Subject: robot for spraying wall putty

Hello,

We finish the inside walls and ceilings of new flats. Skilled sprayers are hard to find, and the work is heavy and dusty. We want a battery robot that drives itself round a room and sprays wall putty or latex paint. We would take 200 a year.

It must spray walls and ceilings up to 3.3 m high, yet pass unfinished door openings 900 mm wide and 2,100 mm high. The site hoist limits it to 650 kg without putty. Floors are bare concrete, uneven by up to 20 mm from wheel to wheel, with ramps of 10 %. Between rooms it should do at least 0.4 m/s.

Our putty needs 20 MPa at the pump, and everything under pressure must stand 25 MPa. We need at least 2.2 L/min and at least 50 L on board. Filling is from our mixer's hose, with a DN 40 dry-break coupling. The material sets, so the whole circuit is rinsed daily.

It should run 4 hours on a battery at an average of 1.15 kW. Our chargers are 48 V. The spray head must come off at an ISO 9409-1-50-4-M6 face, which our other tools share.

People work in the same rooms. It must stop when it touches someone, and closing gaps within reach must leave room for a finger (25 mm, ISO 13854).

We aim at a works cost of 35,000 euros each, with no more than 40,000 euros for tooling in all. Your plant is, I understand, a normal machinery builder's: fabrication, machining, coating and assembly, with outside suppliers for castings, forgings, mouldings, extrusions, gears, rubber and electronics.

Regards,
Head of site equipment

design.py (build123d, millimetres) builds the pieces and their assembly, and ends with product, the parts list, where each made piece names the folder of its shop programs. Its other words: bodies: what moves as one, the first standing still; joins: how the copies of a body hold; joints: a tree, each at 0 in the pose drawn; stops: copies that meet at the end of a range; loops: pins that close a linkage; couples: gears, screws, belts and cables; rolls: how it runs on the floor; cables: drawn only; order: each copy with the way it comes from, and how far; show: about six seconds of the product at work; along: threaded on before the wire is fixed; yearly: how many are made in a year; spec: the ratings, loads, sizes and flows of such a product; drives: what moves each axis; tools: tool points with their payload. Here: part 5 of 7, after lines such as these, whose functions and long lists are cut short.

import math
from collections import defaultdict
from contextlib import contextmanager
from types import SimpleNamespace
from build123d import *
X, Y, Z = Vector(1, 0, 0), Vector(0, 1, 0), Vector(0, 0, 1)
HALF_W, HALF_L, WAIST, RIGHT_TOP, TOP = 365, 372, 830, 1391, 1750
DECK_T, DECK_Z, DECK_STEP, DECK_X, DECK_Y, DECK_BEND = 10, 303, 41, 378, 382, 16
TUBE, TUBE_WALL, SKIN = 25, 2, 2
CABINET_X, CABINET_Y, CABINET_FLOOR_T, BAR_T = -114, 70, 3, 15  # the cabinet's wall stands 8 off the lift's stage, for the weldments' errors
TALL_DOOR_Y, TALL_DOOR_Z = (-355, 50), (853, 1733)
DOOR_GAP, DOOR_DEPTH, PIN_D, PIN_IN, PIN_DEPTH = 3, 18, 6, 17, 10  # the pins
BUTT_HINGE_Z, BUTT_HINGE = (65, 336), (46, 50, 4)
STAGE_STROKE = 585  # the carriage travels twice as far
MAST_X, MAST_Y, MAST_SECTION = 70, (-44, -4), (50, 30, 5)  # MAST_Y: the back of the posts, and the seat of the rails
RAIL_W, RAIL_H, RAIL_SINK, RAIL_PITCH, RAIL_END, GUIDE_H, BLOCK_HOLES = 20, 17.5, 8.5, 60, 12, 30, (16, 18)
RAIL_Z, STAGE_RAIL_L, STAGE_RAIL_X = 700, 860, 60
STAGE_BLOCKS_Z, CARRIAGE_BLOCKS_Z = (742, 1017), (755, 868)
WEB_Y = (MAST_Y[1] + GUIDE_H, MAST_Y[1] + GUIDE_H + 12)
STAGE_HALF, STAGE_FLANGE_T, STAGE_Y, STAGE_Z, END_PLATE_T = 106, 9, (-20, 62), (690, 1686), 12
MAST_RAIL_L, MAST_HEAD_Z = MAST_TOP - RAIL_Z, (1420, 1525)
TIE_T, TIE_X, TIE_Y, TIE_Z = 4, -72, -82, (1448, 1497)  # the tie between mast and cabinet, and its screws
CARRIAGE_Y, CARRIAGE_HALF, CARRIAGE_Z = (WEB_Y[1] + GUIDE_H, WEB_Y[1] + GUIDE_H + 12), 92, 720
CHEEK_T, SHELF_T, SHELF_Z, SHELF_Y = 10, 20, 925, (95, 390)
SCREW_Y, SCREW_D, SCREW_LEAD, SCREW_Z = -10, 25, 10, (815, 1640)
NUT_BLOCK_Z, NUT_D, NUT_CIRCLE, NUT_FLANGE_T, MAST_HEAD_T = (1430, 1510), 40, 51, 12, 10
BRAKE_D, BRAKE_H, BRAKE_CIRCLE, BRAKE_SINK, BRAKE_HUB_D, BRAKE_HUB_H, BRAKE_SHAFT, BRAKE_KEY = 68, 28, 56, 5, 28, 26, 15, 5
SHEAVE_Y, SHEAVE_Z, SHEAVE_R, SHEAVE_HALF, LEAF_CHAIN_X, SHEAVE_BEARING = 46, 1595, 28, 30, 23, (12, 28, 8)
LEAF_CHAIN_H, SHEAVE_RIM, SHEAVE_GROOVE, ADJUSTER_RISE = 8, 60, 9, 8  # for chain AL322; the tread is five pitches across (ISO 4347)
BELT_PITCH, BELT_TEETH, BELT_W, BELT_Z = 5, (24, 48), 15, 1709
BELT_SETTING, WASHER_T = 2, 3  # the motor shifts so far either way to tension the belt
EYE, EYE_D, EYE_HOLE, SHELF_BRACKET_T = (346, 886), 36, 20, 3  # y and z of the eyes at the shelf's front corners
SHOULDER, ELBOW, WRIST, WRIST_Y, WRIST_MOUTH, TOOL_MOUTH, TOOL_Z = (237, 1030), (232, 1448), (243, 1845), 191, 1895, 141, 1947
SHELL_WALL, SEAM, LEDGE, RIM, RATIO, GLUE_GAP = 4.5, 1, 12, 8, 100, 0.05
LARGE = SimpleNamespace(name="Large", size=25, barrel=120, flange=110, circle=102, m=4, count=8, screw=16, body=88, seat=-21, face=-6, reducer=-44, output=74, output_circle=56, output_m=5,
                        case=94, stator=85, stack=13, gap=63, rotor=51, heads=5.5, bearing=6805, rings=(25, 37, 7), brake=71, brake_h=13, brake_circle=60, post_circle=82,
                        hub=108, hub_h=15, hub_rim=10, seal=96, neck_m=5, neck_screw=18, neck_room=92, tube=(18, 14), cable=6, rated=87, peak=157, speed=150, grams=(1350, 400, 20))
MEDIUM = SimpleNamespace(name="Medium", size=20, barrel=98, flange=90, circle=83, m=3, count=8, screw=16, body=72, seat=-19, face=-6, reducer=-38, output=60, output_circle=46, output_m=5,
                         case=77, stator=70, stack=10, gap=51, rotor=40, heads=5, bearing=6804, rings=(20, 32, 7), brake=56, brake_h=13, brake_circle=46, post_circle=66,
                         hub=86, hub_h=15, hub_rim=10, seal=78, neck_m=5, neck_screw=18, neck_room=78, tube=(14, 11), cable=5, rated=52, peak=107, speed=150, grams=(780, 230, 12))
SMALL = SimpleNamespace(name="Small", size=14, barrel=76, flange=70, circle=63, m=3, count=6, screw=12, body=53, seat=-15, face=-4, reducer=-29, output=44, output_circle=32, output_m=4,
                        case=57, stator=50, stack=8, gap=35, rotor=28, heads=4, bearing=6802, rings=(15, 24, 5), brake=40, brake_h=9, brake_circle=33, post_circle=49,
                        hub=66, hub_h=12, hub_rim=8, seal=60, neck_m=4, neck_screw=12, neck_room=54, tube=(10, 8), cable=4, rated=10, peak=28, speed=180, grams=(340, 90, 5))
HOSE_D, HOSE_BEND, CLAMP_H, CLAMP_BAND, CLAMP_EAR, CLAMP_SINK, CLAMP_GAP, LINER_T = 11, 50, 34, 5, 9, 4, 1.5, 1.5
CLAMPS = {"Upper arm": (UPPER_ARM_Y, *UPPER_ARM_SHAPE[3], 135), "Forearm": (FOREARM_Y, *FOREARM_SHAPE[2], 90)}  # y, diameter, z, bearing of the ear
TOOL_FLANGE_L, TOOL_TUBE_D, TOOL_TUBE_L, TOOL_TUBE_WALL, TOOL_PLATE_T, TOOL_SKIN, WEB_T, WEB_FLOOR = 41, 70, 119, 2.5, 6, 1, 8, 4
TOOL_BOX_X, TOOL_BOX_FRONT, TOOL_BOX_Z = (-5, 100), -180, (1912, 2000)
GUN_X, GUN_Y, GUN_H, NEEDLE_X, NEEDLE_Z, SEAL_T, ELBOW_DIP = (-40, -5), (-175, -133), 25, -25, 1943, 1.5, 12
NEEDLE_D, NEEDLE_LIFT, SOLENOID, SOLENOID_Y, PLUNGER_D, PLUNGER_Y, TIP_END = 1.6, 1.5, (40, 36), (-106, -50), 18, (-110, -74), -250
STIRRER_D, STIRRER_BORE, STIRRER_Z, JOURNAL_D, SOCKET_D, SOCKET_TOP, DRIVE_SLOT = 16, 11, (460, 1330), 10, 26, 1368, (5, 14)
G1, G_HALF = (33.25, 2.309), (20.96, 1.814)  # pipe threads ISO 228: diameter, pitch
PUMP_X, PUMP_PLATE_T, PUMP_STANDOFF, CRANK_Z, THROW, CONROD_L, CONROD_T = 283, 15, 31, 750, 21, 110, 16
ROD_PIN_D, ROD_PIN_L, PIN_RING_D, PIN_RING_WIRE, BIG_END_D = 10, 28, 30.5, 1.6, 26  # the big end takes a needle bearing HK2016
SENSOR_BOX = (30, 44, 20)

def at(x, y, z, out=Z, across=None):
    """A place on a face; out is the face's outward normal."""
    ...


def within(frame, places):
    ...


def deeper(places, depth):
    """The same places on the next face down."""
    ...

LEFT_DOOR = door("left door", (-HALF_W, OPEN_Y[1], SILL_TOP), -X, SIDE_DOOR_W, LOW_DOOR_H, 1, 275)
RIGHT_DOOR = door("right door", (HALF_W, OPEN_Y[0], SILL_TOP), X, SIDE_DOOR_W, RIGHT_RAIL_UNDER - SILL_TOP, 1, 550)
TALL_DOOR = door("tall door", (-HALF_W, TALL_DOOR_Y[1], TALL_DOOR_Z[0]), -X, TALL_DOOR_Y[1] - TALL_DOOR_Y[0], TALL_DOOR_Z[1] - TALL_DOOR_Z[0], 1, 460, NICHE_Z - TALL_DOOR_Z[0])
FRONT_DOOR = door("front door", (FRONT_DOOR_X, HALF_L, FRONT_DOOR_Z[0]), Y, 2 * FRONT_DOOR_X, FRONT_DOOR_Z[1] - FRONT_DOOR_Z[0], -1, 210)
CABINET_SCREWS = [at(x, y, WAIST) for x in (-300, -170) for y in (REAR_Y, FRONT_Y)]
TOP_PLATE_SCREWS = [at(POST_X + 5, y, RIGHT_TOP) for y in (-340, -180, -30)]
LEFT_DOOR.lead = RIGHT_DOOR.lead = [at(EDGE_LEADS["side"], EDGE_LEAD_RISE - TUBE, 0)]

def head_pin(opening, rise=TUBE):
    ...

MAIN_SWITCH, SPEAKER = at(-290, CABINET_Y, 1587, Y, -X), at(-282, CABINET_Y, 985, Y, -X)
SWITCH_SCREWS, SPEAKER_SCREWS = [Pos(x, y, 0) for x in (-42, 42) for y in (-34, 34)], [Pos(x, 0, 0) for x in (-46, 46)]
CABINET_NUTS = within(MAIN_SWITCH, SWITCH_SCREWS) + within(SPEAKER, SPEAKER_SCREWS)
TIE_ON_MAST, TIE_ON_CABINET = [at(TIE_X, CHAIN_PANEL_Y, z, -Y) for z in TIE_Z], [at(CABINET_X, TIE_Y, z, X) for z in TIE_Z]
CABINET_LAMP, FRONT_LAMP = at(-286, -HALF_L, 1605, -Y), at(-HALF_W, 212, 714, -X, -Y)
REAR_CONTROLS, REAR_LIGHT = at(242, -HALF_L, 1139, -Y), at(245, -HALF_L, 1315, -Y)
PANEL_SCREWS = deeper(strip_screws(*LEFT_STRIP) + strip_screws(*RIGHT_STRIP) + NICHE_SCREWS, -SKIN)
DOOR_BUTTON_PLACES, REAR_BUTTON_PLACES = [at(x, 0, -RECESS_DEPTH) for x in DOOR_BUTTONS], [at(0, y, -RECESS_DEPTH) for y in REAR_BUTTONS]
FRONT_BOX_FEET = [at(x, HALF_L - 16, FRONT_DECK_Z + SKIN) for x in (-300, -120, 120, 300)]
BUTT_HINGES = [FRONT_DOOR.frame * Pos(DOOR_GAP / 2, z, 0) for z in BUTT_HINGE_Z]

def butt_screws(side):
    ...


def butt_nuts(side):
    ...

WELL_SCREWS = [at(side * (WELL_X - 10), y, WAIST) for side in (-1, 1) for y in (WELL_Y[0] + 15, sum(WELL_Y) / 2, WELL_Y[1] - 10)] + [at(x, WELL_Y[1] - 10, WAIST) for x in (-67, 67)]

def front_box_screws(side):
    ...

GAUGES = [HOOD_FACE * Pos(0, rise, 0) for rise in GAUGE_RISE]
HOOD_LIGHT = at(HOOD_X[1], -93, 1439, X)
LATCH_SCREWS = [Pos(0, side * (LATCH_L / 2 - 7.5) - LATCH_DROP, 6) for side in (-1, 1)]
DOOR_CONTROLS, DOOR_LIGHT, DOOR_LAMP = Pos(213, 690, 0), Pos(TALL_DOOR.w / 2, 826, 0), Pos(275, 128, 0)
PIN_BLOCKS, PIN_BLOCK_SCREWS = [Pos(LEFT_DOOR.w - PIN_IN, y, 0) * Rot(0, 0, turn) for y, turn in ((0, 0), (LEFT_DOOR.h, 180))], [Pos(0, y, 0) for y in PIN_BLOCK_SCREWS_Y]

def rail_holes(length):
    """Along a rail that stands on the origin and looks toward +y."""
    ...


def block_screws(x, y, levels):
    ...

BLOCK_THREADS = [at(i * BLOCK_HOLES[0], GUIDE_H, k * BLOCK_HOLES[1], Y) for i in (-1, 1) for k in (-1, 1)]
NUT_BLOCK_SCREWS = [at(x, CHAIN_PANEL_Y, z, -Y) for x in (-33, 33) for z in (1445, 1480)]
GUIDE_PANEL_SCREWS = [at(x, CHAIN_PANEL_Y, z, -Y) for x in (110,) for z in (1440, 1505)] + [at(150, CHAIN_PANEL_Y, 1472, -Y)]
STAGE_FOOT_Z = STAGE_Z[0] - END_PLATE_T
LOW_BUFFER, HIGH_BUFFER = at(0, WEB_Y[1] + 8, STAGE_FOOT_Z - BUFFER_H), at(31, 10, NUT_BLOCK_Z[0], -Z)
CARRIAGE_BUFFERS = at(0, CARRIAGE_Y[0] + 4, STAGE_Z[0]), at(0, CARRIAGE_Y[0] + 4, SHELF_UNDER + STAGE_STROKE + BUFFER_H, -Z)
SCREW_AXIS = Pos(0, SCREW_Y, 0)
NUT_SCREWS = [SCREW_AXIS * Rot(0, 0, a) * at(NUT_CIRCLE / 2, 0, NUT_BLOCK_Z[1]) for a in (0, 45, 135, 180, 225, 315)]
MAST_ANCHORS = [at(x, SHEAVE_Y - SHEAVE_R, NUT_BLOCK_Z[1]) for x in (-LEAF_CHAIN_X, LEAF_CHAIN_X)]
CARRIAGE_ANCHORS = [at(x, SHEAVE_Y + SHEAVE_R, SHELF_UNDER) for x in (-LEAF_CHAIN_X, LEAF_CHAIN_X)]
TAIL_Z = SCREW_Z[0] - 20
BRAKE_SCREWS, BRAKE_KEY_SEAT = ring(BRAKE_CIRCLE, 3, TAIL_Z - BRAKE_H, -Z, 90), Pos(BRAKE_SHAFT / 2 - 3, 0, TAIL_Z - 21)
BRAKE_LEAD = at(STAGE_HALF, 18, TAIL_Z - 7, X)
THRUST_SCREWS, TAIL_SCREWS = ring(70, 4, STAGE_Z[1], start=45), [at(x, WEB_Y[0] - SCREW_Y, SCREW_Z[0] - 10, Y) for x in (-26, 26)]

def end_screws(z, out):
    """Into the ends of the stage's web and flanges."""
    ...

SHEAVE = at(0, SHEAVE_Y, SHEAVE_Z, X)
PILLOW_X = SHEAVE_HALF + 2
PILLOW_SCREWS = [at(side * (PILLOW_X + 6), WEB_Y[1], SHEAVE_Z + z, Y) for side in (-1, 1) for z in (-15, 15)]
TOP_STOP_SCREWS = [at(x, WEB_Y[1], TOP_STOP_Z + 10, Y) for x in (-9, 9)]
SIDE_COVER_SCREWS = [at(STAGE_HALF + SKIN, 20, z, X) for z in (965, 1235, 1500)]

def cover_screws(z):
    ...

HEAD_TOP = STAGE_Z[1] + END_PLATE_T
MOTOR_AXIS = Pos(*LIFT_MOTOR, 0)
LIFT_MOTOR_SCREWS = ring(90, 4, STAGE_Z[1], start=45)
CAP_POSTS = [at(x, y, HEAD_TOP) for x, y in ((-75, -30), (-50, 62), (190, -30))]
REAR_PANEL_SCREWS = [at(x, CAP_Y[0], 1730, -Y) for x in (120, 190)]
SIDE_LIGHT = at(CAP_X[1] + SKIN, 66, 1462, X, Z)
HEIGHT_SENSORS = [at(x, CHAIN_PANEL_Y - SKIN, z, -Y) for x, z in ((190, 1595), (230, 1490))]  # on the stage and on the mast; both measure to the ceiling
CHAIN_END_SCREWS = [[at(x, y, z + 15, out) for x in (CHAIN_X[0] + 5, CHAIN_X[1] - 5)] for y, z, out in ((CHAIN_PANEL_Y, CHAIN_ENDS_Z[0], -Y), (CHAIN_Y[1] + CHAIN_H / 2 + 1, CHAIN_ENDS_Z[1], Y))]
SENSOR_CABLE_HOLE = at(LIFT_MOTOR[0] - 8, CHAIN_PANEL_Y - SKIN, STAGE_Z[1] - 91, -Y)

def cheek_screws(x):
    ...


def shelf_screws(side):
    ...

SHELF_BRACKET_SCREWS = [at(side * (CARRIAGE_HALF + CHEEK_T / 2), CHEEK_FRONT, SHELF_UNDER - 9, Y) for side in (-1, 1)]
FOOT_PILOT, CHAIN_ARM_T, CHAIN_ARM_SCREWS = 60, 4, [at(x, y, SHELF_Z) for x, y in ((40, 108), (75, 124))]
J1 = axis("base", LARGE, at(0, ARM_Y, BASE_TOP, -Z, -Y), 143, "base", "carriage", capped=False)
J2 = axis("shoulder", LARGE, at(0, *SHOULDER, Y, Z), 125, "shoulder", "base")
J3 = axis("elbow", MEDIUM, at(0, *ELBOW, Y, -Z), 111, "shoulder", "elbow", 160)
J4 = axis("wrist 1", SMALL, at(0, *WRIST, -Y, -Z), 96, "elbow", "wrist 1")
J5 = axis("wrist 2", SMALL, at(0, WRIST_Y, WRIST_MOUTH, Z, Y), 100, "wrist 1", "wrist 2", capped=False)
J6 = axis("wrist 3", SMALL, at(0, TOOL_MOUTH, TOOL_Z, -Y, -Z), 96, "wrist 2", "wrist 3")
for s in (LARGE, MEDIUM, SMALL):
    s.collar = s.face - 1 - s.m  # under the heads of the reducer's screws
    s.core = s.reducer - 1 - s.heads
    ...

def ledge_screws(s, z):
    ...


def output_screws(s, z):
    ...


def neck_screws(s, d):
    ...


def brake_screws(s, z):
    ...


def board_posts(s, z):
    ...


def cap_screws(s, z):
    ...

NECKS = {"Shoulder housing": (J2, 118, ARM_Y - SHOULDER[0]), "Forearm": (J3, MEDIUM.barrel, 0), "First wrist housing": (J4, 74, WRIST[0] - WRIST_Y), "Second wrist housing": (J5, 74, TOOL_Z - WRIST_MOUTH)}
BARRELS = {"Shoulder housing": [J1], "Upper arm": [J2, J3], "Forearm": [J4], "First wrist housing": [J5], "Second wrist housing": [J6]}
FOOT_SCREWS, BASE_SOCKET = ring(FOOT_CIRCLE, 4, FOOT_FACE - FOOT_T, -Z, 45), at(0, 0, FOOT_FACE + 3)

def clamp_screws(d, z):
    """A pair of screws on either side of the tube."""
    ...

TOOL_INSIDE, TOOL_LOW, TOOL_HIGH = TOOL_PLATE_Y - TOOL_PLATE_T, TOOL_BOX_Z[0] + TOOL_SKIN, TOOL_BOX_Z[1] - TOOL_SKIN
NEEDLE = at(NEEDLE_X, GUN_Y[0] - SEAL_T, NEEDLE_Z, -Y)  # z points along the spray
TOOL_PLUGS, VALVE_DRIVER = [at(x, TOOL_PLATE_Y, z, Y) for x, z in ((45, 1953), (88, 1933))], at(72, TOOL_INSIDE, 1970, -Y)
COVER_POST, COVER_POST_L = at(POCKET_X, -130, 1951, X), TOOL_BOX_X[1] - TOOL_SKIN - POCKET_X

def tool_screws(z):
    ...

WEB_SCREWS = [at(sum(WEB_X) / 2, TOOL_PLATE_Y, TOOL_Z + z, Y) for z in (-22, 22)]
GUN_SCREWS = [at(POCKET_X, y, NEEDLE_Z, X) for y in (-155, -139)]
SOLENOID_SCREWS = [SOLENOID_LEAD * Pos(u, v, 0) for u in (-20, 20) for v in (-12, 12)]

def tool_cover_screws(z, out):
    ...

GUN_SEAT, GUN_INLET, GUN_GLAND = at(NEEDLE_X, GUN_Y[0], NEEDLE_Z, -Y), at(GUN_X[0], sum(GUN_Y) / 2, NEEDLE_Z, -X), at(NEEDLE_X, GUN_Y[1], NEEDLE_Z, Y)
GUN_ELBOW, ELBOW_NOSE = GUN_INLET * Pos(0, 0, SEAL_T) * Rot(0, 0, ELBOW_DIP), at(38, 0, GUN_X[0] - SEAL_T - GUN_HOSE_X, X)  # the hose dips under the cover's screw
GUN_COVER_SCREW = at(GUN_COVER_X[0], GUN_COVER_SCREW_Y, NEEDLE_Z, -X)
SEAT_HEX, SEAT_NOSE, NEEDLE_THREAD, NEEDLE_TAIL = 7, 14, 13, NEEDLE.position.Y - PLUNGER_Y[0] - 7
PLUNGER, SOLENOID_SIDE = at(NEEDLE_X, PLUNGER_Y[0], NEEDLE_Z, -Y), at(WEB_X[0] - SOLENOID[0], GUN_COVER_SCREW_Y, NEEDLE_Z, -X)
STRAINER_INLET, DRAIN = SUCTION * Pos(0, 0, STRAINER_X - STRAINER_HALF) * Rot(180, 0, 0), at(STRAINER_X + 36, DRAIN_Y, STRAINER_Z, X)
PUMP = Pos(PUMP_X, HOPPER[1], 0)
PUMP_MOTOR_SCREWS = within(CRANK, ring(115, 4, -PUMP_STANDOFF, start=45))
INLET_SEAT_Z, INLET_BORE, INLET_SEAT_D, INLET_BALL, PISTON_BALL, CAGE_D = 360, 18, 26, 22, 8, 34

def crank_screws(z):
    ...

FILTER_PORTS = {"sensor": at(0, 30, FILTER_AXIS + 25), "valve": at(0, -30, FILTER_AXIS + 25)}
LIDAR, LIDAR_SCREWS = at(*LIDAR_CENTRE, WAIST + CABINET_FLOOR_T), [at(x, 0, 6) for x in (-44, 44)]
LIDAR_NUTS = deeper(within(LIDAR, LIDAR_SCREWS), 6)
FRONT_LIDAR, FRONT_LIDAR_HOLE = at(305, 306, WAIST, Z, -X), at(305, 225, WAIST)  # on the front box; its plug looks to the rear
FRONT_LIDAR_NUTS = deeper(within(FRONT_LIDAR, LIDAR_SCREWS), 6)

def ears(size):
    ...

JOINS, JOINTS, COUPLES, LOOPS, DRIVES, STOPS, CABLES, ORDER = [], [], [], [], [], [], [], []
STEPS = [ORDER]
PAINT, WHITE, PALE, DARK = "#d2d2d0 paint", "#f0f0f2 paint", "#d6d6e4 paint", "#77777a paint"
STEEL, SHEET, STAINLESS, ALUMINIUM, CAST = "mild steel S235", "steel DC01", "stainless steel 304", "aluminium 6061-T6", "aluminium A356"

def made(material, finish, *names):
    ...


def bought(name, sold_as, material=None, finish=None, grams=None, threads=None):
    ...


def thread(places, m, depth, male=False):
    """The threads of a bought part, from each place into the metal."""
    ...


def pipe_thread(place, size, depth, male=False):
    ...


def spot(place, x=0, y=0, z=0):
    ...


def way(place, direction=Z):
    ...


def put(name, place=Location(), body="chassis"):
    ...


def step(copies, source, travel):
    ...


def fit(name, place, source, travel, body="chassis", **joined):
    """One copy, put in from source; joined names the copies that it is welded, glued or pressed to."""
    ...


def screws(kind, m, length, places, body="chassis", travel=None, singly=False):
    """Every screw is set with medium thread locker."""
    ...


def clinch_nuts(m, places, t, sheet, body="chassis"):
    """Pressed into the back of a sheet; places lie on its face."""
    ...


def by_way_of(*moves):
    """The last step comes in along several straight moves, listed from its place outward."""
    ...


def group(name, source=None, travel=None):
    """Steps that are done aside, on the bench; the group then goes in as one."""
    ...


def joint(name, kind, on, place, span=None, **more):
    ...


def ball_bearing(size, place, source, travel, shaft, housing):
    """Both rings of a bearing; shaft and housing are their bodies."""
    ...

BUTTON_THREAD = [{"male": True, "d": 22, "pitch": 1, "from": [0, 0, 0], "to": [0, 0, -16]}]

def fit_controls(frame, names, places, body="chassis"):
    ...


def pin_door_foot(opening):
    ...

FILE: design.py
def hang_door(opening, dress=None):
    """The door is stood on its lower pin and tipped upright; the upper pin is pressed in from above."""
    name, frame, out = opening.name, opening.frame, way(opening.frame)
    if opening is not FRONT_DOOR:
        pin_door_foot(opening)
    with group(name, out, 120):
        leaf = fit(name.capitalize(), frame, out, 30, name)
        clinch_nuts(3, within(frame * opening.latch, deeper(LATCH_SCREWS, 6)), SKIN, leaf, name)
        if opening is FRONT_DOOR:
            clinch_nuts(4, butt_nuts(1), SKIN, leaf, name)
        if dress:
            dress(leaf)
    if opening is FRONT_DOOR:
        for hinge in BUTT_HINGES:
            step(leaves := [put("Frame hinge leaf", hinge), put("Door hinge leaf", hinge, name)], out, 30)
            screws("Countersunk", 4, 12, within(hinge, butt_screws(-1)))
            screws("Countersunk", 4, 12, within(hinge, butt_screws(1)), name)
        axis, swing, meets = hinge * at(0, 0, BUTT_HINGE[2] + 1.2, -Y), 120, leaves
    else:
        tip = {"at": spot(frame, 0, opening.heel + DOOR_GAP, 0), "axis": way(frame, X), "angle": 4}
        STEPS[-1][-1] = {"put": ["@" + name], "turn": tip, "path": [[0, 0, 10], [120 * v for v in out]]}
        rise = TOP - TALL_DOOR_Z[1] if opening.heel else TUBE
        fit("Door pin", head_pin(opening, rise - 36), Z, 40, press=opening.rail)
        axis, swing, meets = frame * opening.foot * Rot(90 - 90 * opening.hinge, 0, 0), 119 if opening.heel else 122.8, [leaf, opening.post]
        for corner in within(frame, PIN_BLOCKS) if opening is LEFT_DOOR else ():
            fit("Pin block", corner, way(corner, Y), 20, name)
            by_way_of(Vector(way(corner, Y)) * 20, X * 60, Y * -100)
            screws("Button", 4, 8, within(corner, PIN_BLOCK_SCREWS), name)
        if opening is RIGHT_DOOR:
            swing, meets = 114, ["Signal lamp-2", opening.post]
    hand, latch, place = "Left" if opening.hinge > 0 else "Right", f"{name} latch", frame * opening.latch
    unit = [put("Latch case", place, name), put(f"{hand} latch lever", place, latch)]
    step(unit, out, 50)
    by_way_of(Vector(way(place, X)) * 5.5 * opening.hinge, Vector(out) * 50)
    screws("Countersunk", 3, 10, within(place, LATCH_SCREWS), name)
    joint(name, "hinge", "chassis", axis, [0, swing], after={latch: 90}, holds_by=[unit[1], opening.strike])
    joint(latch, "hinge", name, place * Rot(90 - 90 * opening.hinge, 0, 0), [0, 90], holds_by=unit)
    STOPS.extend([{"joint": name, "at": 0, "between": [leaf, opening.strike]}] + [{"joint": name, "at": swing, "between": meets}] * (opening is not FRONT_DOOR))


def dress_tall_door(leaf):
    frame, out = TALL_DOOR.frame, way(TALL_DOOR.frame)
    fit("Door recess", frame * DOOR_CONTROLS, way(frame, -Z), 30, "tall door", weld=leaf)
    fit_controls(frame * DOOR_CONTROLS, ("Start button", "Reset button", "Halt button", "Emergency stop button"), DOOR_BUTTON_PLACES, "tall door")
    fit("Light bar", frame * DOOR_LIGHT, out, 20, "tall door", glue=leaf)


def dress_right_door(leaf):
    fit("Signal lamp", RIGHT_DOOR.frame * DOOR_LAMP, X, 20, "right door", glue=leaf)


def fit_front_box():
    with group("front box", Y, 420):
        box = fit("Front box", Location(), Z, 20)
        left = fit("Front box left side", Location(), -X, 40, weld=box)
        fit("Front box right side", Location(), X, 40, weld=box)
        FRONT_DOOR.strike = fit("Cranked strike", FRONT_DOOR.frame * FRONT_DOOR.latch * FRONT_DOOR.to_strike, -Y, 30, weld=box)
        clinch_nuts(4, butt_nuts(-1) + WELL_SCREWS + FRONT_LIDAR_NUTS, SKIN, box)
        fit("Well cover", Location(), Z, 170)  # on a bead of sealant
        screws("Button", 4, 8, deeper(WELL_SCREWS, -SKIN))
        fit("Signal lamp", FRONT_LAMP, -X, 20, glue=left)
    by_way_of(Y * 120 + Z * (DECK_STEP + 1), Y * 300)
    for side in (-1, 1):
        screws("Button", 4, 16, front_box_screws(side))
        by_way_of(Y * 30, X * -45 * side, Y * 330)
    screws("Button", 5, 10, FRONT_BOX_FEET, travel=110)
    fit_grommet(20, 15, SKIN, FRONT_LIDAR_HOLE)
    step([put("Lidar", FRONT_LIDAR), put("Lidar window", FRONT_LIDAR)], Z, 140)
    screws("Cap", 4, 12, within(FRONT_LIDAR, LIDAR_SCREWS))


def fit_tall_cabinet(equip):
    with group("tall cabinet", Z, 940):
        shell = TALL_DOOR.post = fit("Cabinet shell", Location(), Z, 20)
        TALL_DOOR.strike = fit("Cranked strike", TALL_DOOR.frame * TALL_DOOR.latch * TALL_DOOR.to_strike, X, 30, weld=shell)
        floor = fit("Cabinet floor", Location(), -Z, 30, weld=shell)
        wall = fit("Niche wall", Location(), -Y, 240, weld=[shell, floor])
        TALL_DOOR.sill = fit("Niche frame", Location(), -X, 40, weld=[wall, floor])
        fit("Cabinet sill", Location(), -X, 40, weld=[floor, TALL_DOOR.sill])
        TALL_DOOR.rail = fit("Cabinet lintel", Location(), Z, 30, weld=shell)
        fit("Cabinet roof", Location(), Z, 30, weld=[shell, TALL_DOOR.rail])
        fit("Left panel strip", Location(), X, 40, weld=shell)
        clinch_nuts(4, CABINET_NUTS + TIE_ON_CABINET, SKIN, shell)
        clinch_nuts(4, LIDAR_NUTS, CABINET_FLOOR_T, floor)
        equip(shell)
        step(switch := [put("Main switch", MAIN_SWITCH), put("Main switch lever", MAIN_SWITCH, "main switch")], Y, 90)
        screws("Button", 4, 10, within(MAIN_SWITCH, deeper(SWITCH_SCREWS, -6)))
        joint("main switch", "hinge", "chassis", MAIN_SWITCH, [0, 90], holds_by=switch)
        fit("Speaker", SPEAKER, Y, 50)
        screws("Button", 4, 10, within(SPEAKER, deeper(SPEAKER_SCREWS, -5)))
        fit("Signal lamp", CABINET_LAMP, -Y, 20, glue=shell)
    screws("Button", 6, 20, deeper(CABINET_SCREWS, -CABINET_FLOOR_T), travel=45, singly=True)
    fit("Cabinet tie", Location(), -Y, 40)
    screws("Button", 4, 10, deeper(TIE_ON_MAST + TIE_ON_CABINET, -TIE_T))


def fit_rear_panel():
    with group("rear panel", -Y, 260):
        panel = fit("Rear panel", Location(), -Y, 20)
        fit("Rear recess", REAR_CONTROLS, Y, 30, weld=panel)
        fit_controls(REAR_CONTROLS, ("Emergency stop button", "Halt button"), REAR_BUTTON_PLACES)
        fit("Light bar", REAR_LIGHT, -Y, 20, glue=panel)
    screws("Button", 4, 8, PANEL_SCREWS)


def fit_hood():
    with group("hood", X, 160):
        hood = fit("Hood", Location(), Z, 30, weld=fit("Top plate", Location(), Z, 20))
        for gauge in GAUGES:
            fit("Pressure gauge", gauge, way(gauge), 60, clamp=hood)
        fit("Light bar", HOOD_LIGHT, X, 20, glue=hood)
    screws("Button", 4, 16, TOP_PLATE_SCREWS)


# ---------------------------------------------------------------- Lift
made(STEEL, PAINT, "Mast post", "Rail pad", "Mast head", "Left mast tie", "Right mast tie", "Mast stop", "Stage foot", "Stage head", "Carriage plate", "Left cheek", "Right cheek", "Chain arm", "Cabinet tie", "Shelf bracket")
made("rubber EPDM", "#c4c4c4 rubber", "Hood skirt")
made(STEEL, "zinc steel", "Sheave block")
made("steel C45", "zinc steel", "Sheave", "Sheave axle")
made("aluminium 6063-T6", "anodised aluminium", "Stage")
made(ALUMINIUM, "anodised aluminium", "Nut block", "Carriage stop", "Shelf")
made(SHEET, "#c9c9dc paint", "Stage cover", "Stage cap")
made(SHEET, PAINT, "Side cover", "Chain hood", "Chain guide")
RAIL = "profile rail 20, cut to length, with two carriages, 17.8 kN"
bought("Rail block", RAIL, "bearing steel", "ground steel", 300, thread(BLOCK_THREADS, 5, 8))
for name, length in (("Mast", MAST_RAIL_L), ("Stage", STAGE_RAIL_L)):
    bought(f"{name} rail", RAIL, "bearing steel", "ground steel", round(2.21 * length))
BALL_SCREW = "ball screw 25 x 10 with flanged nut, thread 825 long, 29 kN"
bought("Ball screw", BALL_SCREW, "bearing steel", "bright steel", 3150, [{"male": True, "d": SCREW_D, "pitch": SCREW_LEAD, "from": [0, 0, SCREW_Z[0]], "to": [0, 0, SCREW_Z[1]]},
                                                                         *thread([at(0, 0, SCREW_Z[1] + 60)], 20, 15, male=True), *thread([at(0, 0, TAIL_Z - BRAKE_HUB_H + 0.5, -Z)], 5, 14)])
bought("Ball nut", BALL_SCREW, "bearing steel", "grey steel", 572, [{"male": False, "d": SCREW_D, "pitch": SCREW_LEAD, "from": [0, 0, NUT_BLOCK_Z[1] - 73], "to": [0, 0, NUT_BLOCK_Z[1] + NUT_FLANGE_T]}])
THRUST, TAIL = "flanged support unit 20 with paired angular contact bearings, 18 kN", "floating support unit 20 with ball bearing 6004"
bought("Thrust bearing housing", THRUST, "steel", "blackened steel", 950, thread(THRUST_SCREWS, 6, 15))
bought("Thrust bearing inner rings", THRUST, "bearing steel", "steel", 140)
bought("Tail bearing housing", TAIL, "steel", "blackened steel", 700, thread(TAIL_SCREWS, 6, 21) + thread(deeper(BRAKE_SCREWS, BRAKE_H), 4, 10))
bought("Tail bearing inner ring", TAIL, "bearing steel", "steel", 40)
SCREW_BRAKE = "spring-applied brake 68 with keyed hub 15, 24 V 11 W, 3.2 N m"
bought("Screw brake", SCREW_BRAKE, "steel", "blackened steel", 560)
bought("Screw brake hub", SCREW_BRAKE, "steel", "steel", 85)
bought("Screw lock nut", "precision lock nut M20 x 1", "steel", "blackened steel", 40, thread([at(0, 0, 11)], 20, 11))
LIFT_SERVO = "servo motor 48 V 750 W, 2.4 N m, 3000 rpm, absolute encoder, brake 3.2 N m"
bought("Lift motor", LIFT_SERVO, "steel and aluminium", "#c4c4c2 paint", 3500, thread(LIFT_MOTOR_SCREWS, 6, 14))
bought("Lift motor shaft", LIFT_SERVO, "steel", "steel", 220)
bought("Motor pulley", "toothed pulley 5M, 24 teeth, with clamp bush 19", "steel", "blackened steel", 130)
bought("Screw pulley", "toothed pulley 5M, 48 teeth, with clamp bush 17", "aluminium", "aluminium", 260)
bought("Sheave spacer", "shim ring DIN 988 12 x 18 x 2", "steel", "steel", 2)
bought("Motor washer", "heavy washer DIN 7349 6.4 x 17 x 3", "steel", "zinc steel", 4.6)
bought("Timing belt", "toothed belt 5M, 15 wide, 530 long", "rubber CR", "black rubber", 32)
bought("Buffer", "rubber buffer 16 x 30 with stud M6", "rubber NR", "black rubber", 12, thread([Location()], 6, 9, male=True))
bought("Chain anchor", "anchor bolt M6 x 20 for leaf chain", "steel", "blackened steel", 16, thread([Location()], 6, 20, male=True))
bought("Nut M6", "ISO4032 M6")
bought("Cap post", "hexagon standoff M4 x 50, male and female", "brass", "nickel", 17, thread([Location()], 4, 8, male=True) + thread([at(0, 0, 50)], 4, 10))
for name, grams, end in zip(("Fixed chain run", "Moving chain run"), (110, 420), CHAIN_END_SCREWS):
    bought(name, "cable chain 30 x 62, radius 55, 21 links with end connectors", "PA6", "#1c1c1e plastic", grams, thread(end, 4, 11))


def weld_mast(deck, inner_rail, bulkhead):
    """The mast is welded and milled as a ladder of its own, and then stood on the deck."""
    with group("mast", Z, 540):
        posts = [fit("Mast post", Pos(x, MAST_Y[0] + MAST_SECTION[1] / 2, DECK_Z), Z, 40, weld=deck) for x in (-MAST_X, MAST_X)]
        pads = [fit("Rail pad", Pos(x, 0, 0), Y, 20, weld=post) for x, post in zip((-MAST_X, MAST_X), posts)]
        fit("Mast head", Location(), -Y, 40, weld=posts)
        fit("Mast stop", Location(), Y, 40, weld=pads)
    fit("Left mast tie", Location(), Z, 40, weld=[posts[0], inner_rail])
    fit("Right mast tie", Location(), Z, 40, weld=[posts[1], bulkhead])


def fit_rails(name, x, y, length, levels, carrier, rider):
    for side in (-1, 1):
        rail = Pos(side * x, y, RAIL_Z)
        unit = [put(f"{name} rail", rail, carrier)]
        step(unit, Y, 40)
        screws("Cap", 5, 20, within(rail, deeper(rail_holes(length), RAIL_SINK - RAIL_H)), carrier)
        for z in levels:
            fit("Rail block", Pos(side * x, y, z), Z, RAIL_Z + length - z + 45, rider)

def fit_lift():
    stage, carriage, screw, motor = "lift", "carriage", "lift screw", "lift motor"
    fit_rails("Mast", MAST_X, MAST_Y[1], MAST_RAIL_L, STAGE_BLOCKS_Z, "chassis", stage)
    low = fit("Buffer", LOW_BUFFER, Z, 30)
    with group("nut block", Y, 90):
        fit("Nut block", Location(), Z, 20)
        high = fit("Buffer", HIGH_BUFFER, -Z, 20)
    screws("Cap", 8, 30, NUT_BLOCK_SCREWS)
    step(pair := [put("Ball screw", SCREW_AXIS, screw), put("Ball nut", SCREW_AXIS)], Z, 900)
    screws("Cap", 6, 25, deeper(NUT_SCREWS, -NUT_FLANGE_T))
    step([put("Chain anchor", place) for place in MAST_ANCHORS], Z, 25)
    step(tail := [put("Tail bearing housing", SCREW_AXIS, stage), put("Tail bearing inner ring", SCREW_AXIS * Pos(0, 0, SCREW_Z[0] - 16), screw)], -Z, 60)
    JOINS.append([tail[1], pair[0], "press"])
    fit("Pinion key", SCREW_AXIS * BRAKE_KEY_SEAT, X, 8, screw, press=pair[0])  # the hub takes the same key and washer as a pinion
    step([put("Screw brake", SCREW_AXIS, stage), put("Screw brake hub", SCREW_AXIS, screw)], -Z, 40)
    screws("Button", 4, 30, within(SCREW_AXIS, deeper(BRAKE_SCREWS, BRAKE_SINK)), stage)
    by_way_of(Z * -45, Y * 130)
    fit("Pinion washer", SCREW_AXIS * at(0, 0, TAIL_Z - BRAKE_HUB_H, -Z), -Z, 20, screw)
    screws("Cap", 5, 12, [SCREW_AXIS * at(0, 0, TAIL_Z - BRAKE_HUB_H - 2, -Z)], screw)
    step([put("Thrust bearing housing", SCREW_AXIS, stage), put("Thrust bearing inner rings", SCREW_AXIS * Pos(0, 0, SCREW_Z[1]), screw)], Z, 110)
    fit("Screw lock nut", SCREW_AXIS * Pos(0, 0, STAGE_Z[1]), Z, 60, screw)
    with group("stage", Y, 120):
        fit("Stage", Location(), Z, 20, stage)
        fit_grommet(12, 8, STAGE_FLANGE_T, BRAKE_LEAD, stage)
        foot = fit("Stage foot", Location(), -Z, 20, stage)
        screws("Cap", 5, 30, end_screws(STAGE_FOOT_Z, -Z), stage)
    screws("Countersunk", 5, 18, block_screws(MAST_X, WEB_Y[1], STAGE_BLOCKS_Z), stage)
    screws("Countersunk", 6, 30, deeper(within(SCREW_AXIS, TAIL_SCREWS), WEB_Y[0] - WEB_Y[1]), stage)
    fit_rails("Stage", STAGE_RAIL_X, WEB_Y[1], STAGE_RAIL_L, CARRIAGE_BLOCKS_Z, stage, carriage)
    rest = fit("Buffer", CARRIAGE_BUFFERS[0], Z, 30, stage)
    with group("carriage stop", Y, 60):
        fit("Carriage stop", Location(), Y, 20, stage)
        top = fit("Buffer", CARRIAGE_BUFFERS[1], -Z, 20, stage)
    screws("Cap", 5, 30, deeper(TOP_STOP_SCREWS, -20), stage)
    with group("sheave", Y, 80):
        sheave = fit("Sheave", SHEAVE, X, 20, "sheave")
        axle = fit("Sheave axle", SHEAVE, X, 90, stage)
        for place in (SHEAVE, SHEAVE * Rot(180, 0, 0)):
            _, outer = ball_bearing(6001, place * Pos(0, 0, SHEAVE_HALF - SHEAVE_BEARING[2]), way(place), 30, stage, "sheave")
            JOINS.append([outer, sheave, "press"])
            fit("Sheave spacer", place * Pos(0, 0, SHEAVE_HALF), way(place), 20, stage)
            fit("Sheave block", place * Pos(0, 0, PILLOW_X), way(place), 20, stage, glue=axle)
    screws("Cap", 5, 30, deeper(PILLOW_SCREWS, -20), stage)
    plate_copy = fit("Carriage plate", Location(), Y, 40, carriage)
    screws("Countersunk", 5, 18, block_screws(STAGE_RAIL_X, CARRIAGE_Y[1], CARRIAGE_BLOCKS_Z), carriage)
    for k, place in enumerate(CARRIAGE_ANCHORS, 1):  # set until both chains pull alike, then locked
        with group(f"chain adjuster {k}", Z, 20):
            fit("Chain anchor", place * Pos(0, 0, ADJUSTER_RISE), Z, 20, carriage)
            fit("Nut M6", place, -Z, 20, carriage)
    fit("Stage head", Location(), Z, 60, stage)
    screws("Cap", 5, 30, end_screws(HEAD_TOP, Z), stage)
    step(servo := [put("Lift motor", MOTOR_AXIS, stage), put("Lift motor shaft", MOTOR_AXIS * Pos(0, 0, STAGE_Z[1] - 56.9), motor)], -Z, 70)
    on_head = deeper(within(MOTOR_AXIS, LIFT_MOTOR_SCREWS), -END_PLATE_T)
    step([put("Motor washer", place, stage) for place in on_head], Z, 10)
    screws("Cap", 6, 25, deeper(within(SCREW_AXIS, THRUST_SCREWS), -END_PLATE_T) + deeper(on_head, -WASHER_T), stage)
    large = fit("Screw pulley", SCREW_AXIS * Pos(0, 0, BELT_Z), Z, 40, screw, clamp=pair[0])
    small = fit("Motor pulley", MOTOR_AXIS * Pos(0, 0, BELT_Z), Z, 40, motor, clamp=servo[1])
    STEPS[-1].append({"put": [belt := put("Timing belt", Pos(0, 0, BELT_Z), stage)], "in_place": "threaded"})  # round the small pulley, then over the large one's plain edge
    fit("Stage cover", Location(), Y, 30, stage)
    screws("Button", 4, 10, deeper(cover_screws(STAGE_FOOT_Z) + cover_screws(STAGE_Z[1]), -SKIN), stage)
    step([put("Cap post", place, stage) for place in CAP_POSTS], Z, 20)
    with group("stage cap", Z, 80):
        clinch_nuts(4, REAR_PANEL_SCREWS, SKIN, fit("Stage cap", Location(), Z, 20, stage), stage)
    screws("Button", 4, 10, deeper(CAP_POSTS, HEAD_TOP - TOP), stage)
    for side, name in ((-1, "Left cheek"), (1, "Right cheek")):
        fit(name, Location(), Y, 80, carriage)
        screws("Countersunk", 6, 20, cheek_screws(side * (CARRIAGE_HALF + CHEEK_T)), carriage)
    fit("Shelf", Location(), Z, 30, carriage)
    screws("Countersunk", 6, 30, shelf_screws(-1) + shelf_screws(1), carriage)
    with group("side cover", Y, 100):
        fit("Light bar", SIDE_LIGHT, X, 20, stage, glue=fit("Side cover", Location(), Y, 20, stage))
    screws("Button", 4, 10, SIDE_COVER_SCREWS, stage, travel=125)
    fit("Chain arm", Location(), Z, 40, carriage)
    screws("Button", 6, 20, deeper(CHAIN_ARM_SCREWS, -CHAIN_ARM_T), carriage)
    with group("chain guide", -Y, 30):
        clinch_nuts(4, within(HEIGHT_SENSORS[1], ears(SENSOR_BOX)), SKIN, fit("Chain guide", Location(), -Y, 20))
    screws("Button", 5, 10, deeper(GUIDE_PANEL_SCREWS, -SKIN))
    step([put("Fixed chain run"), put("Moving chain run", body=carriage)], Z, 760)
    screws("Button", 4, 10, deeper(CHAIN_END_SCREWS[0], -SKIN))
    screws("Button", 4, 10, deeper(CHAIN_END_SCREWS[1], -CHAIN_ARM_T), carriage)
    with group("chain hood", -Y, 90):
        clinch_nuts(4, within(HEIGHT_SENSORS[0], ears(SENSOR_BOX)), SKIN, hood := fit("Chain hood", Location(), -Y, 20, stage), stage)
        fit("Hood skirt", Location(), -Y, 20, stage, glue=hood)
    screws("Button", 4, 8, deeper(REAR_PANEL_SCREWS, -SKIN), stage)
    fit_grommet(20, 15, SKIN, SENSOR_CABLE_HOLE, stage)
    for place, body in zip(HEIGHT_SENSORS, (stage, "chassis")):
        fit_device("Height sensor", place, body)
    joint(stage, "slide", "chassis", at(MAST_X, MAST_Y[1] + RAIL_H, STAGE_BLOCKS_Z[0]), [0, STAGE_STROKE])
    joint(carriage, "slide", stage, at(STAGE_RAIL_X, WEB_Y[1] + RAIL_H, CARRIAGE_BLOCKS_Z[0]), [0, STAGE_STROKE])
    joint(screw, "hinge", stage, SCREW_AXIS * at(0, 0, SCREW_Z[1] + 20))
    joint(motor, "hinge", stage, MOTOR_AXIS * at(0, 0, STAGE_Z[1]))
    joint("sheave", "hinge", stage, SHEAVE)
    COUPLES.extend([{"follows": screw, "drive": stage, "ratio": 360 / SCREW_LEAD, "between": pair, "unit": True},
                    {"follows": motor, "drive": screw, "between": [small, large], "belt": belt},
                    {"follows": carriage, "drive": stage, "ratio": 1, "cable": True}])
    STOPS.extend([{"joint": stage, "at": 0, "between": [foot, low]}, {"joint": stage, "at": STAGE_STROKE, "between": [tail[0], high]},
                  {"joint": carriage, "at": 0, "between": [plate_copy, rest]}, {"joint": carriage, "at": STAGE_STROKE, "between": [plate_copy, top]}])
    DRIVES.append({"joint": stage, "by": servo, "rated": 2600, "peak": 6000, "speed": 125, "brake": True})


# ---------------------------------------------------------------- Arm and tool
made(CAST, WHITE, *BARRELS)
made(ALUMINIUM, "#d9d9e8 paint", "Arm foot", "Tool flange")
made(ALUMINIUM, "#c6c6c8 paint", "Tool tube", "Tool plate", "Tool web")
made(STAINLESS, "stainless steel", "Gun body")
made("PA12", "#b9babe plastic", "Gun cover")
made(ALUMINIUM, "anodised aluminium", "Upper arm clamp", "Forearm clamp")
made("aluminium 5052-H32", PAINT, "Tool cover", "Tool floor")
for s, motor_nm in ((LARGE, 1.4), (MEDIUM, 0.75), (SMALL, 0.25)):
    reducer_g, motor_g, amps = s.grams
    REDUCER, MOTOR = f"hollow strain wave reducer size {s.size}, {RATIO} to 1, with crossed roller output bearing", f"frameless servo motor {s.stator} x {s.stack}, 48 V, {motor_nm} N m"
    BRAKE = f"spring-applied thin brake {s.brake}, 48 V 5 W, {s.peak / 100:.1f} N m"
    bought(f"{s.name} reducer housing", REDUCER, "steel", "grey steel", round(0.55 * reducer_g))
    bought(f"{s.name} reducer output", REDUCER, "steel", "ground steel", round(0.27 * reducer_g), thread(output_screws(s, s.face), s.output_m, 11))
    bought(f"{s.name} wave generator", REDUCER, "steel", "steel", round(0.18 * reducer_g))
    bought(f"{s.name} stator", MOTOR, "copper and electrical steel", "copper", round(0.75 * motor_g))
    bought(f"{s.name} rotor", MOTOR, "steel and magnets", "nickel", round(0.25 * motor_g))
    bought(f"{s.name} brake", BRAKE, "steel", "blackened steel", round(0.6 * motor_g))
    bought(f"{s.name} brake hub", BRAKE, "steel", "steel", round(0.06 * motor_g))
    bought(f"{s.name} motor encoder ring", f"magnetic encoder ring {s.brake_circle - 7}, 17 bit absolute", "steel", "grey steel", s.size - 6)
    bought(f"{s.name} output encoder ring", f"magnetic encoder ring {s.brake_circle - 16}, 19 bit absolute", "steel", "grey steel", s.size - 12)
    bought(f"{s.name} joint drive", f"round hollow servo drive {s.case}, 48 V {amps} A peak, CAN, with brake output and two encoder read heads", "FR4", "#1f6b3a plastic", s.case - 30)
    bought(f"{s.name} tube bush", f"flanged polymer plain bush {s.tube[0]} x {s.tube[0] + 2} x 3", "POM", "#c9b46a plastic", round(s.tube[0] / 30, 1))
    bought(f"{s.name} joint seal", f"lip seal {s.seal} x {s.flange} x {-s.face}", "rubber NBR", "black rubber", s.size - 8)
    made(ALUMINIUM, "aluminium", f"{s.name} motor case", f"{s.name} output hub", f"{s.name} cable tube")
    made("alloy steel 42CrMo4", "steel", f"{s.name} rotor shaft")
    made(ALUMINIUM, WHITE, f"{s.name} joint cap")
for length in (18, 22):
    bought(f"Standoff M3x{length}", f"hexagon standoff M3 x {length}, male and female", "brass", "nickel", 3, thread([Location()], 3, 4, male=True) + thread([at(0, 0, length)], 3, 7))
for name, (_, d, _, _) in CLAMPS.items():
    bought(f"{name} liner", f"rubber band {d} x {CLAMP_H} x {LINER_T}", "rubber EPDM", "#8a8a8c rubber", 14)
GUN_VALVE = "airless gun valve kit 35 MPa: carbide seat M16 x 1.5 with nose 7/8-14, needle 1.6 mm with a 3 mm carbide tip and an M3 end, PTFE packing screw M10"
bought("Valve seat", GUN_VALVE, "stainless steel", "stainless steel", 80, thread([Location()], 16, 10, male=True) + [{"male": True, "d": 22.2, "pitch": 1.814, "from": [0, 0, SEAT_HEX], "to": [0, 0, SEAT_HEX + SEAT_NOSE]}])
bought("Needle", GUN_VALVE, "stainless steel", "bright steel", 2, thread([at(0, 0, NEEDLE_TAIL, -Z)], 3, NEEDLE_THREAD, male=True))
bought("Needle packing", GUN_VALVE, "stainless steel", "stainless steel", 12, thread([Location()], 10, 8, male=True))
bought("Tip guard", "reversible carbide spray tip 0.69 mm in its guard, 7/8-14", "stainless steel", "#b4b4b6 plastic", 70, [{"male": False, "d": 22.2, "pitch": 1.814, "from": [0, 0, SEAT_HEX + 2], "to": [0, 0, SEAT_HEX + SEAT_NOSE]}])
bought("Gun elbow", "swivel elbow M10 to 1/4 inch hose, 35 MPa", "stainless steel", "stainless steel", 60, thread([Location()], 10, 8, male=True))
BONDED_SEALS = {16: (24, 16.7), 10: (16, 10.7)}
for m, (outside, bore) in BONDED_SEALS.items():
    bought(f"Bonded seal M{m}", f"bonded seal M{m}, {bore} x {outside} x {SEAL_T}, stainless with an FKM lip, 400 bar", "stainless steel", "stainless steel", m / 8)
bought("Blanking plug", "rubber blanking plug for a 12 mm hole, head 18, 6 mm panel", "rubber EPDM", "black rubber", 2)
bought("Cover post", f"hexagon standoff M3 x {COVER_POST_L}, male and female", "aluminium", "aluminium", 7, thread([Location()], 3, 4, male=True) + thread([at(0, 0, COVER_POST_L)], 3, 8))
SOLENOID_UNIT = "box frame pull solenoid 48 V, 60 W to pull in and 6 W to hold, 220 N over 1.5 mm, with return spring 120 N"
bought("Solenoid", SOLENOID_UNIT, "steel and copper", "zinc steel", 390, thread(deeper(SOLENOID_SCREWS, WEB_FLOOR) + [SOLENOID_SIDE], 4, 8))
bought("Solenoid plunger", SOLENOID_UNIT, "steel", "steel", 70, thread([PLUNGER], 3, 10))
bought("Base socket", "keyed bulkhead socket M16 with its plug, 2 x 20 A and 4 signal pins", "brass", "nickel", 45, thread([Location()], 16, 10, male=True))
bought("Nut M3", "ISO4032 M3")
bought("Tool dowel", "ISO2338 6x12")


def fit_arm_joint(j, link):
    """A joint is built as a cartridge on the bench, and screwed into its link from the mouth."""
    s, frame, housing, rotor = j.size, j.frame, j.housing, f"{j.name} rotor"
    front, back, level_at = way(frame), way(frame, -Z), lambda z: frame * Pos(0, 0, z)
    with group(f"{j.name} cartridge", front, j.length):
        step(reducer := [put(f"{s.name} reducer housing", frame, housing), put(f"{s.name} reducer output", frame, j.output), put(f"{s.name} wave generator", frame, rotor)], front, 20)
        tube = fit(f"{s.name} cable tube", frame, front, 110, j.output, glue=reducer[1])
        shaft = fit(f"{s.name} rotor shaft", frame, back, 80, rotor, press=reducer[2])
        magnets = fit(f"{s.name} rotor", level_at(s.core - s.stack - 1), back, 60, rotor, glue=shaft)
        with group(f"{j.name} motor", back, 90):
            case = fit(f"{s.name} motor case", frame, back, 20, housing)
            stator = fit(f"{s.name} stator", frame, front, 60, housing, glue=case)
        JOINS.append([ball_bearing(s.bearing, level_at(s.back), back, 40, rotor, housing)[0], shaft, "press"])
        step(brake := [put(f"{s.name} brake", frame, housing), put(f"{s.name} brake hub", level_at(s.back - s.brake_h), rotor)], back, 30)
        JOINS.append([brake[1], shaft, "glue"])
        screws("Cap", 3, s.brake_h + 3, within(frame, brake_screws(s, s.back - s.brake_h)), housing)
        fit(f"{s.name} motor encoder ring", level_at(s.board + 6), back, 20, rotor, glue=shaft)
        fit(f"{s.name} output encoder ring", level_at(s.board + 2), back, 20, j.output, glue=tube)
        step([put(f"Standoff M3x{s.back - s.board:.0f}", place, housing) for place in within(frame, board_posts(s, s.back))], back, 20)
        with group(f"{j.name} drive", back, 20):
            fit(f"{s.name} tube bush", frame * at(0, 0, s.board - 1.6, -Z), back, 10, housing, press=fit(f"{s.name} joint drive", frame, back, 20, housing))
        screws("Button", 3, 6, within(frame, board_posts(s, s.board - 1.6)), housing)
    screws("Cap", s.m, s.screw, within(frame, ledge_screws(s, s.collar)), housing)
    fit(f"{s.name} joint seal", level_at(s.face), front, 20, housing, press=link)
    fit(f"{s.name} output hub", frame, front, 30, j.output)
    screws("Cap", s.output_m, 12, within(frame, output_screws(s, s.face + 5)), j.output)
    if j.capped:
        fit(f"{s.name} joint cap", level_at(-j.length), back, 20, housing)  # on a bead of liquid gasket
        screws("Countersunk", 3, 10, within(frame, cap_screws(s, -j.length - 3)), housing)
    joint(j.name, "hinge", j.output if j.name == housing else housing, frame * Pos(0, 0, s.face - 6) * Rot(180 * (sum(way(frame)) < 0), 0, 0), [-j.span, j.span])  # the controller keeps the arm off the shelf and the cabinets
    joint(rotor, "hinge", housing, level_at(s.core))
    COUPLES.append({"follows": rotor, "drive": j.name, "ratio": -RATIO, "between": [reducer[2], reducer[1]], "unit": True})
    DRIVES.append({"joint": j.name, "by": [stator, magnets], "rated": s.rated, "peak": s.peak, "speed": s.speed, "brake": True})


def build_link(name):
    link = fit(name, Location(), Z, 20, BARRELS[name][0].housing)
    for j in BARRELS[name]:
        fit_arm_joint(j, link)
    if name in CLAMPS:
        y, d, z, bearing = CLAMPS[name]
        frame, body = Pos(0, y, z) * Rot(0, 0, bearing), BARRELS[name][0].housing
        STEPS[-1].append({"put": [liner := put(f"{name} liner", frame * Pos(0, 0, -CLAMP_H / 2), body)], "in_place": "wound"})
        JOINS.append([liner, link, "glue"])
        for half in (frame, frame * Rot(180, 0, 0)):
            fit(f"{name} clamp", half, way(half, Y), 60, body, clamp=liner)
        for half in (frame, frame * Rot(180, 0, 0)):
            screws("Cap", 4, 16, within(half, deeper(clamp_screws(d, 9), CLAMP_SINK)), body)


def screw_neck(j, d):
    screws("Countersunk", j.size.neck_m, j.size.neck_screw, within(j.frame, neck_screws(j.size, d - 1)), j.output)


def fit_tool():
    tool, valve = J6.output, "gun valve"
    face = fit("Tool flange", J6.frame, -Y, 30, tool)
    screw_neck(J6, 74)
    fit("Tool dowel", J6.frame * Pos(25, 0, TOOL_FLANGE_L - 7), -Y, 20, tool, press=face)
    fit("Tool tube", J6.frame, -Y, 20, tool)
    with group("tool frame", -Y, 20):
        fit("Tool web", Location(), Z, 20, tool)
        fit("Tool plate", Location(), Y, 20, tool)
        screws("Cap", 4, 16, WEB_SCREWS, tool)
    screws("Cap", 6, 140, within(J6.frame, tool_screws(TOOL_MOUTH - TOOL_INSIDE)), tool)
    with group("gun", -X, 30):
        fit("Gun body", Location(), Z, 20, tool)
        for m, place in ((16, GUN_SEAT), (10, GUN_GLAND), (10, GUN_INLET)):
            fit(f"Bonded seal M{m}", place, way(place), 10, tool)
        seat = fit("Valve seat", NEEDLE, -Y, 20, tool)
        step([put("Needle packing", GUN_GLAND * Pos(0, 0, SEAL_T), tool), needle := put("Needle", NEEDLE, valve)], Y, 60)
        fit("Gun elbow", GUN_ELBOW, -X, 20, tool)
        fit("Nut M3", PLUNGER, Y, 20, valve)
        step(solenoid := [put("Solenoid", Location(), tool), put("Solenoid plunger", Location(), valve)], Y, 20)
        fit("Tip guard", NEEDLE, -Y, 30, tool)
    screws("Cap", 5, 12, GUN_SCREWS, tool)
    screws("Button", 4, 10, SOLENOID_SCREWS, tool)
    fit("Gun cover", Location(), -X, 70, tool)
    screws("Button", 4, 30, [GUN_COVER_SCREW], tool)
    for place in TOOL_PLUGS:
        fit("Blanking plug", place, Y, 12, tool)
    fit_device("Valve driver", VALVE_DRIVER, tool)
    fit("Cover post", COVER_POST, X, 10, tool)
    for name, z, out in (("Tool floor", TOOL_BOX_Z[0], -Z), ("Tool cover", TOOL_BOX_Z[1], Z)):
        fit(name, Location(), out, 100, tool)
        screws("Button", 3, 6, sum(tool_cover_screws(z, out), []), tool)
    screws("Button", 3, 6, deeper([COVER_POST], -COVER_POST_L - TOOL_SKIN), tool)
    joint(valve, "slide", tool, GUN_GLAND, [0, NEEDLE_LIFT])
    STOPS.extend([{"joint": valve, "at": 0, "between": [needle, seat]}, {"joint": valve, "at": NEEDLE_LIFT, "between": solenoid[::-1]}])
    DRIVES.append({"joint": valve, "by": solenoid, "rated": 100, "peak": 100, "speed": 100})  # beyond the spring, which shuts against 50 N of pressure and 30 N of packing drag at 25 MPa


def fit_arm():
    fit("Shelf bracket", Location(), Y, 70, "carriage")
    screws("Button", 5, 10, deeper(SHELF_BRACKET_SCREWS, -SHELF_BRACKET_T), "carriage")
    with group("arm foot", Z, 50):
        fit("Arm foot", J1.frame, Z, 20, J1.output)
        fit("Base socket", J1.frame * BASE_SOCKET, -Z, 20, J1.output)
    screws("Cap", 8, 30, within(J1.frame, FOOT_SCREWS), J1.output)
    with group("arm", Z, 60):
        build_link("Shoulder housing")
        for name, j, source in (("Upper arm", J2, -Y), ("Forearm", J3, Y), ("First wrist housing", J4, -Y), ("Second wrist housing", J5, Z)):
            with group(name.lower(), source, 40):
                build_link(name)
            screw_neck(j, next(d for hub, d, _ in NECKS.values() if hub is j))
        fit_tool()
    screw_neck(J1, LARGE.barrel + 2)


# ---------------------------------------------------------------- Hopper, pump and filters
made(STAINLESS, "stainless steel", "Hopper wall", "Hopper cone", "Hopper collar", "Lid ring", "Hopper lid", "Stirrer shaft", "Stirrer socket", "Stirrer foot", "Bearing bridge", "Paddle", "Scraper",
     "Pump cylinder", "Inlet housing", "Ball cage", "Pump pipe", "Filter pipe")
made(STEEL, PAINT, "Pump bulkhead", "Pump plate")
made(SHEET, PAINT, "Crank guard")
made(STEEL, "zinc steel", "Hopper post", "Pump shelf", "Crosshead guide")
made("steel C45", "blackened steel", "Connecting rod", "Crosshead")
made("case-hardening steel 16MnCr5", "blackened steel", "Crank")
made("stainless steel 420", "ground steel", "Piston rod")
bought("Post stud", "ROD M10x24")
bought("Ferrule", "weld ferrule 38, flange 50.5, ISO 2852", STAINLESS, "stainless steel", 60)
bought("Ferrule gasket", "clamp gasket 38, ISO 2852", "rubber EPDM", "black rubber", 3)
bought("Ferrule clamp", "two-part hinged clamp 50.5 with wing nut, ISO 2852", STAINLESS, "stainless steel", 90)
bought("Strainer", "T-line suction strainer 12 mesh, inlet G1, hose tail 1 inch, drain G1/2", STAINLESS, "stainless steel", 1900, pipe_thread(STRAINER_INLET, G1, 15) + pipe_thread(DRAIN, G_HALF, 14))
HOPPER_VALVE, DRAIN_VALVE = "angle ball valve DN 25 with PTFE seats and lever, clamp inlet 38 to union G1", "ball valve DN 15 with PTFE seats and wing handle, long union nipple G1/2 to hose tail 3/4 inch"
bought("Hopper valve", HOPPER_VALVE, STAINLESS, "stainless steel", 1100, pipe_thread(STRAINER_INLET * Rot(180, 0, 0) * Pos(0, 0, 12), G1, 12, male=True))
bought("Hopper valve lever", HOPPER_VALVE, STAINLESS, "stainless steel", 260)
bought("Drain valve", DRAIN_VALVE, STAINLESS, "stainless steel", 330, pipe_thread(Location(), G_HALF, 11, male=True))
bought("Drain valve handle", DRAIN_VALVE, STAINLESS, "stainless steel", 55)
bought("Return tail", "weld-on crimp tail for 1/4 inch hose", STAINLESS, "stainless steel", 25)
bought("Fill cap", "vented push-in cap 70", "rubber EPDM", "#b8b8b8 rubber", 35)
bought("Level sensor", "ultrasonic level sensor 24 V with a short blind zone, 0.03 to 1 m, 4 to 20 mA", "PBT", "#c9c9d6 plastic", 210, [BUTTON_THREAD[0]])
STIRRER = "gear motor 24 V 60 W, 60 rpm, 8 N m, with flange"
bought("Stirrer motor", STIRRER, "steel and aluminium", "#2a2a2c paint", 1500)
bought("Stirrer motor shaft", STIRRER, "stainless steel", "stainless steel", 60)
bought("Stirrer pin", f"spring pin 4 x {SOCKET_D}", "stainless steel", "stainless steel", 2)
bought("Foot bush", "flanged polymer plain bush 10 x 14 x 15, for wet running", "POM", "white plastic", 2)
bought("Fill coupling", "dry-break coupling DN 40, weld-in tank half with check valve and dust cap", STAINLESS, "stainless steel", 780)
bought("Rinse nozzle", "rotary tank rinsing nozzle 360 degrees, 15 L/min at 3 bar, bulkhead M22 x 1, with hose nipple", STAINLESS, "stainless steel", 110, [BUTTON_THREAD[0]])
PUMP_MOTOR = "brushless gear motor 48 V 1.5 kW with bevel gearbox 25 to 1, 108 N m at its flange, encoder"
bought("Pump motor", PUMP_MOTOR, "steel and aluminium", "#4a4e56 paint", 14500, thread(deeper(PUMP_MOTOR_SCREWS, PUMP_PLATE_T), 8, 16))
bought("Pump motor flange", PUMP_MOTOR, "steel", "steel", 1100, thread(crank_screws(2 - PUMP_STANDOFF), 8, 16))
bought("Throat packing", "V-packing set 18 x 28 x 16, PTFE and FKM", "rubber FKM", "#3a6fd0 rubber", 10)
bought("Piston packing", "V-packing set 18 x 25 x 11, PTFE and FKM", "rubber FKM", "#3a6fd0 rubber", 6)
for name, size in (("Throat spring", "20 x 27"), ("Piston spring", "18.5 x 24")):
    bought(name, f"crest-to-crest wave spring {size}, free length 6, 150 N at 3", "stainless steel 17-7 PH", "stainless steel", 2)
bought("Inlet O-ring", "ORING 36x2.5", "rubber FKM")
for name, size, grams in (("Gland bush", "18 x 28 x 8", 22), ("Crosshead bush", "34 x 40 x 56", 160), ("Small end bush", "12 x 15 x 16", 8)):
    bought(name, f"graphite-plugged bronze bush {size}", "phosphor bronze", "bronze", grams)
bought("Big end bearing", "drawn cup needle bearing HK2016, 20 x 26 x 16, with lubricating hole", "bearing steel", "bright steel", 19)
bought("Inlet seat", f"carbide valve seat {INLET_BORE} x {INLET_SEAT_D} x 4", "tungsten carbide", "grey steel", 16)
bought("Piston valve", "piston valve M12 with carbide seat 6", "stainless steel", "stainless steel", 25, thread([Location()], 12, 10, male=True))
bought("Inlet ball", f"valve ball {INLET_BALL}, stainless 440C", "stainless steel 420", "ground steel", 43)
bought("Piston ball", f"valve ball {PISTON_BALL}, stainless 440C", "stainless steel 420", "ground steel", 2)
bought("Suction nipple", "adapter M24 x 1.5 with bonded seal to clamp flange 50.5, ISO 2852", "stainless steel", "stainless steel", 160, thread([Location()], 24, 9.5, male=True))
bought("Suction hose", "flexible suction connector 25 x 33, 46 long, steel-backed clamp flanges 50.5, ISO 2852", "rubber EPDM", "#3d6a8a rubber", 70)
bought("Pipe union", "straight cutting-ring union M12 with bonded seal to 10 mm pipe, 50 MPa, ISO 8434-1", "stainless steel", "stainless steel", 55, thread([Location()], 12, 8, male=True))
bought("Pump pin", "hardened dowel pin 12 m6 x 30, steel, ISO 8734", "hardened steel", "ground steel", 26)  # the wrist pin, and the pump shelf's dowel
bought("Grease nipple", "grease nipple DIN 71412 A M6", "steel", "zinc steel", 3, thread([Location()], 6, 6, male=True))
bought("Rod pin", f"hardened and ground shaft pin {ROD_PIN_D} g6 x {ROD_PIN_L}, steel", "hardened steel", "ground steel", 17)
bought("Pin ring", f"round wire snap ring {PIN_RING_WIRE} for a groove of {PIN_RING_D}", "spring steel", "steel", 1.5)
bought("Crank washer", "shaft end washer 6.6 x 28 x 3", "steel", "zinc steel", 13)
bought("Upright filter", "high-pressure manifold filter 30 mesh, 35 MPa, with two cutting-ring ports for 10 mm pipe, two M12 ports and a gauge tap", STAINLESS, "stainless steel", 3200, thread(list(FILTER_PORTS.values()), 12, 10))
bought("Box filter", "high-pressure block filter 60 mesh, 35 MPa, with a cutting-ring inlet for 10 mm pipe and a gauge tap", STAINLESS, "stainless steel", 2200)
bought("Pressure sensor", "flush diaphragm pressure transmitter 0 to 40 MPa, 24 V, 4 to 20 mA", "stainless steel", "stainless steel", 90, thread([Location()], 12, 9, male=True))
bought("Return valve", "solenoid return valve 24 V 14 W, open without power, with relief at 25 MPa", "stainless steel", "#202022 plastic", 380, thread([Location()], 12, 9, male=True))


def weld_pump_frame(deck, rear_rail):
    bulkhead = fit("Pump bulkhead", Location(), Z, 720, weld=[deck, rear_rail])
    fit("Pump plate", PUMP, X, 160, weld=bulkhead)
    return bulkhead
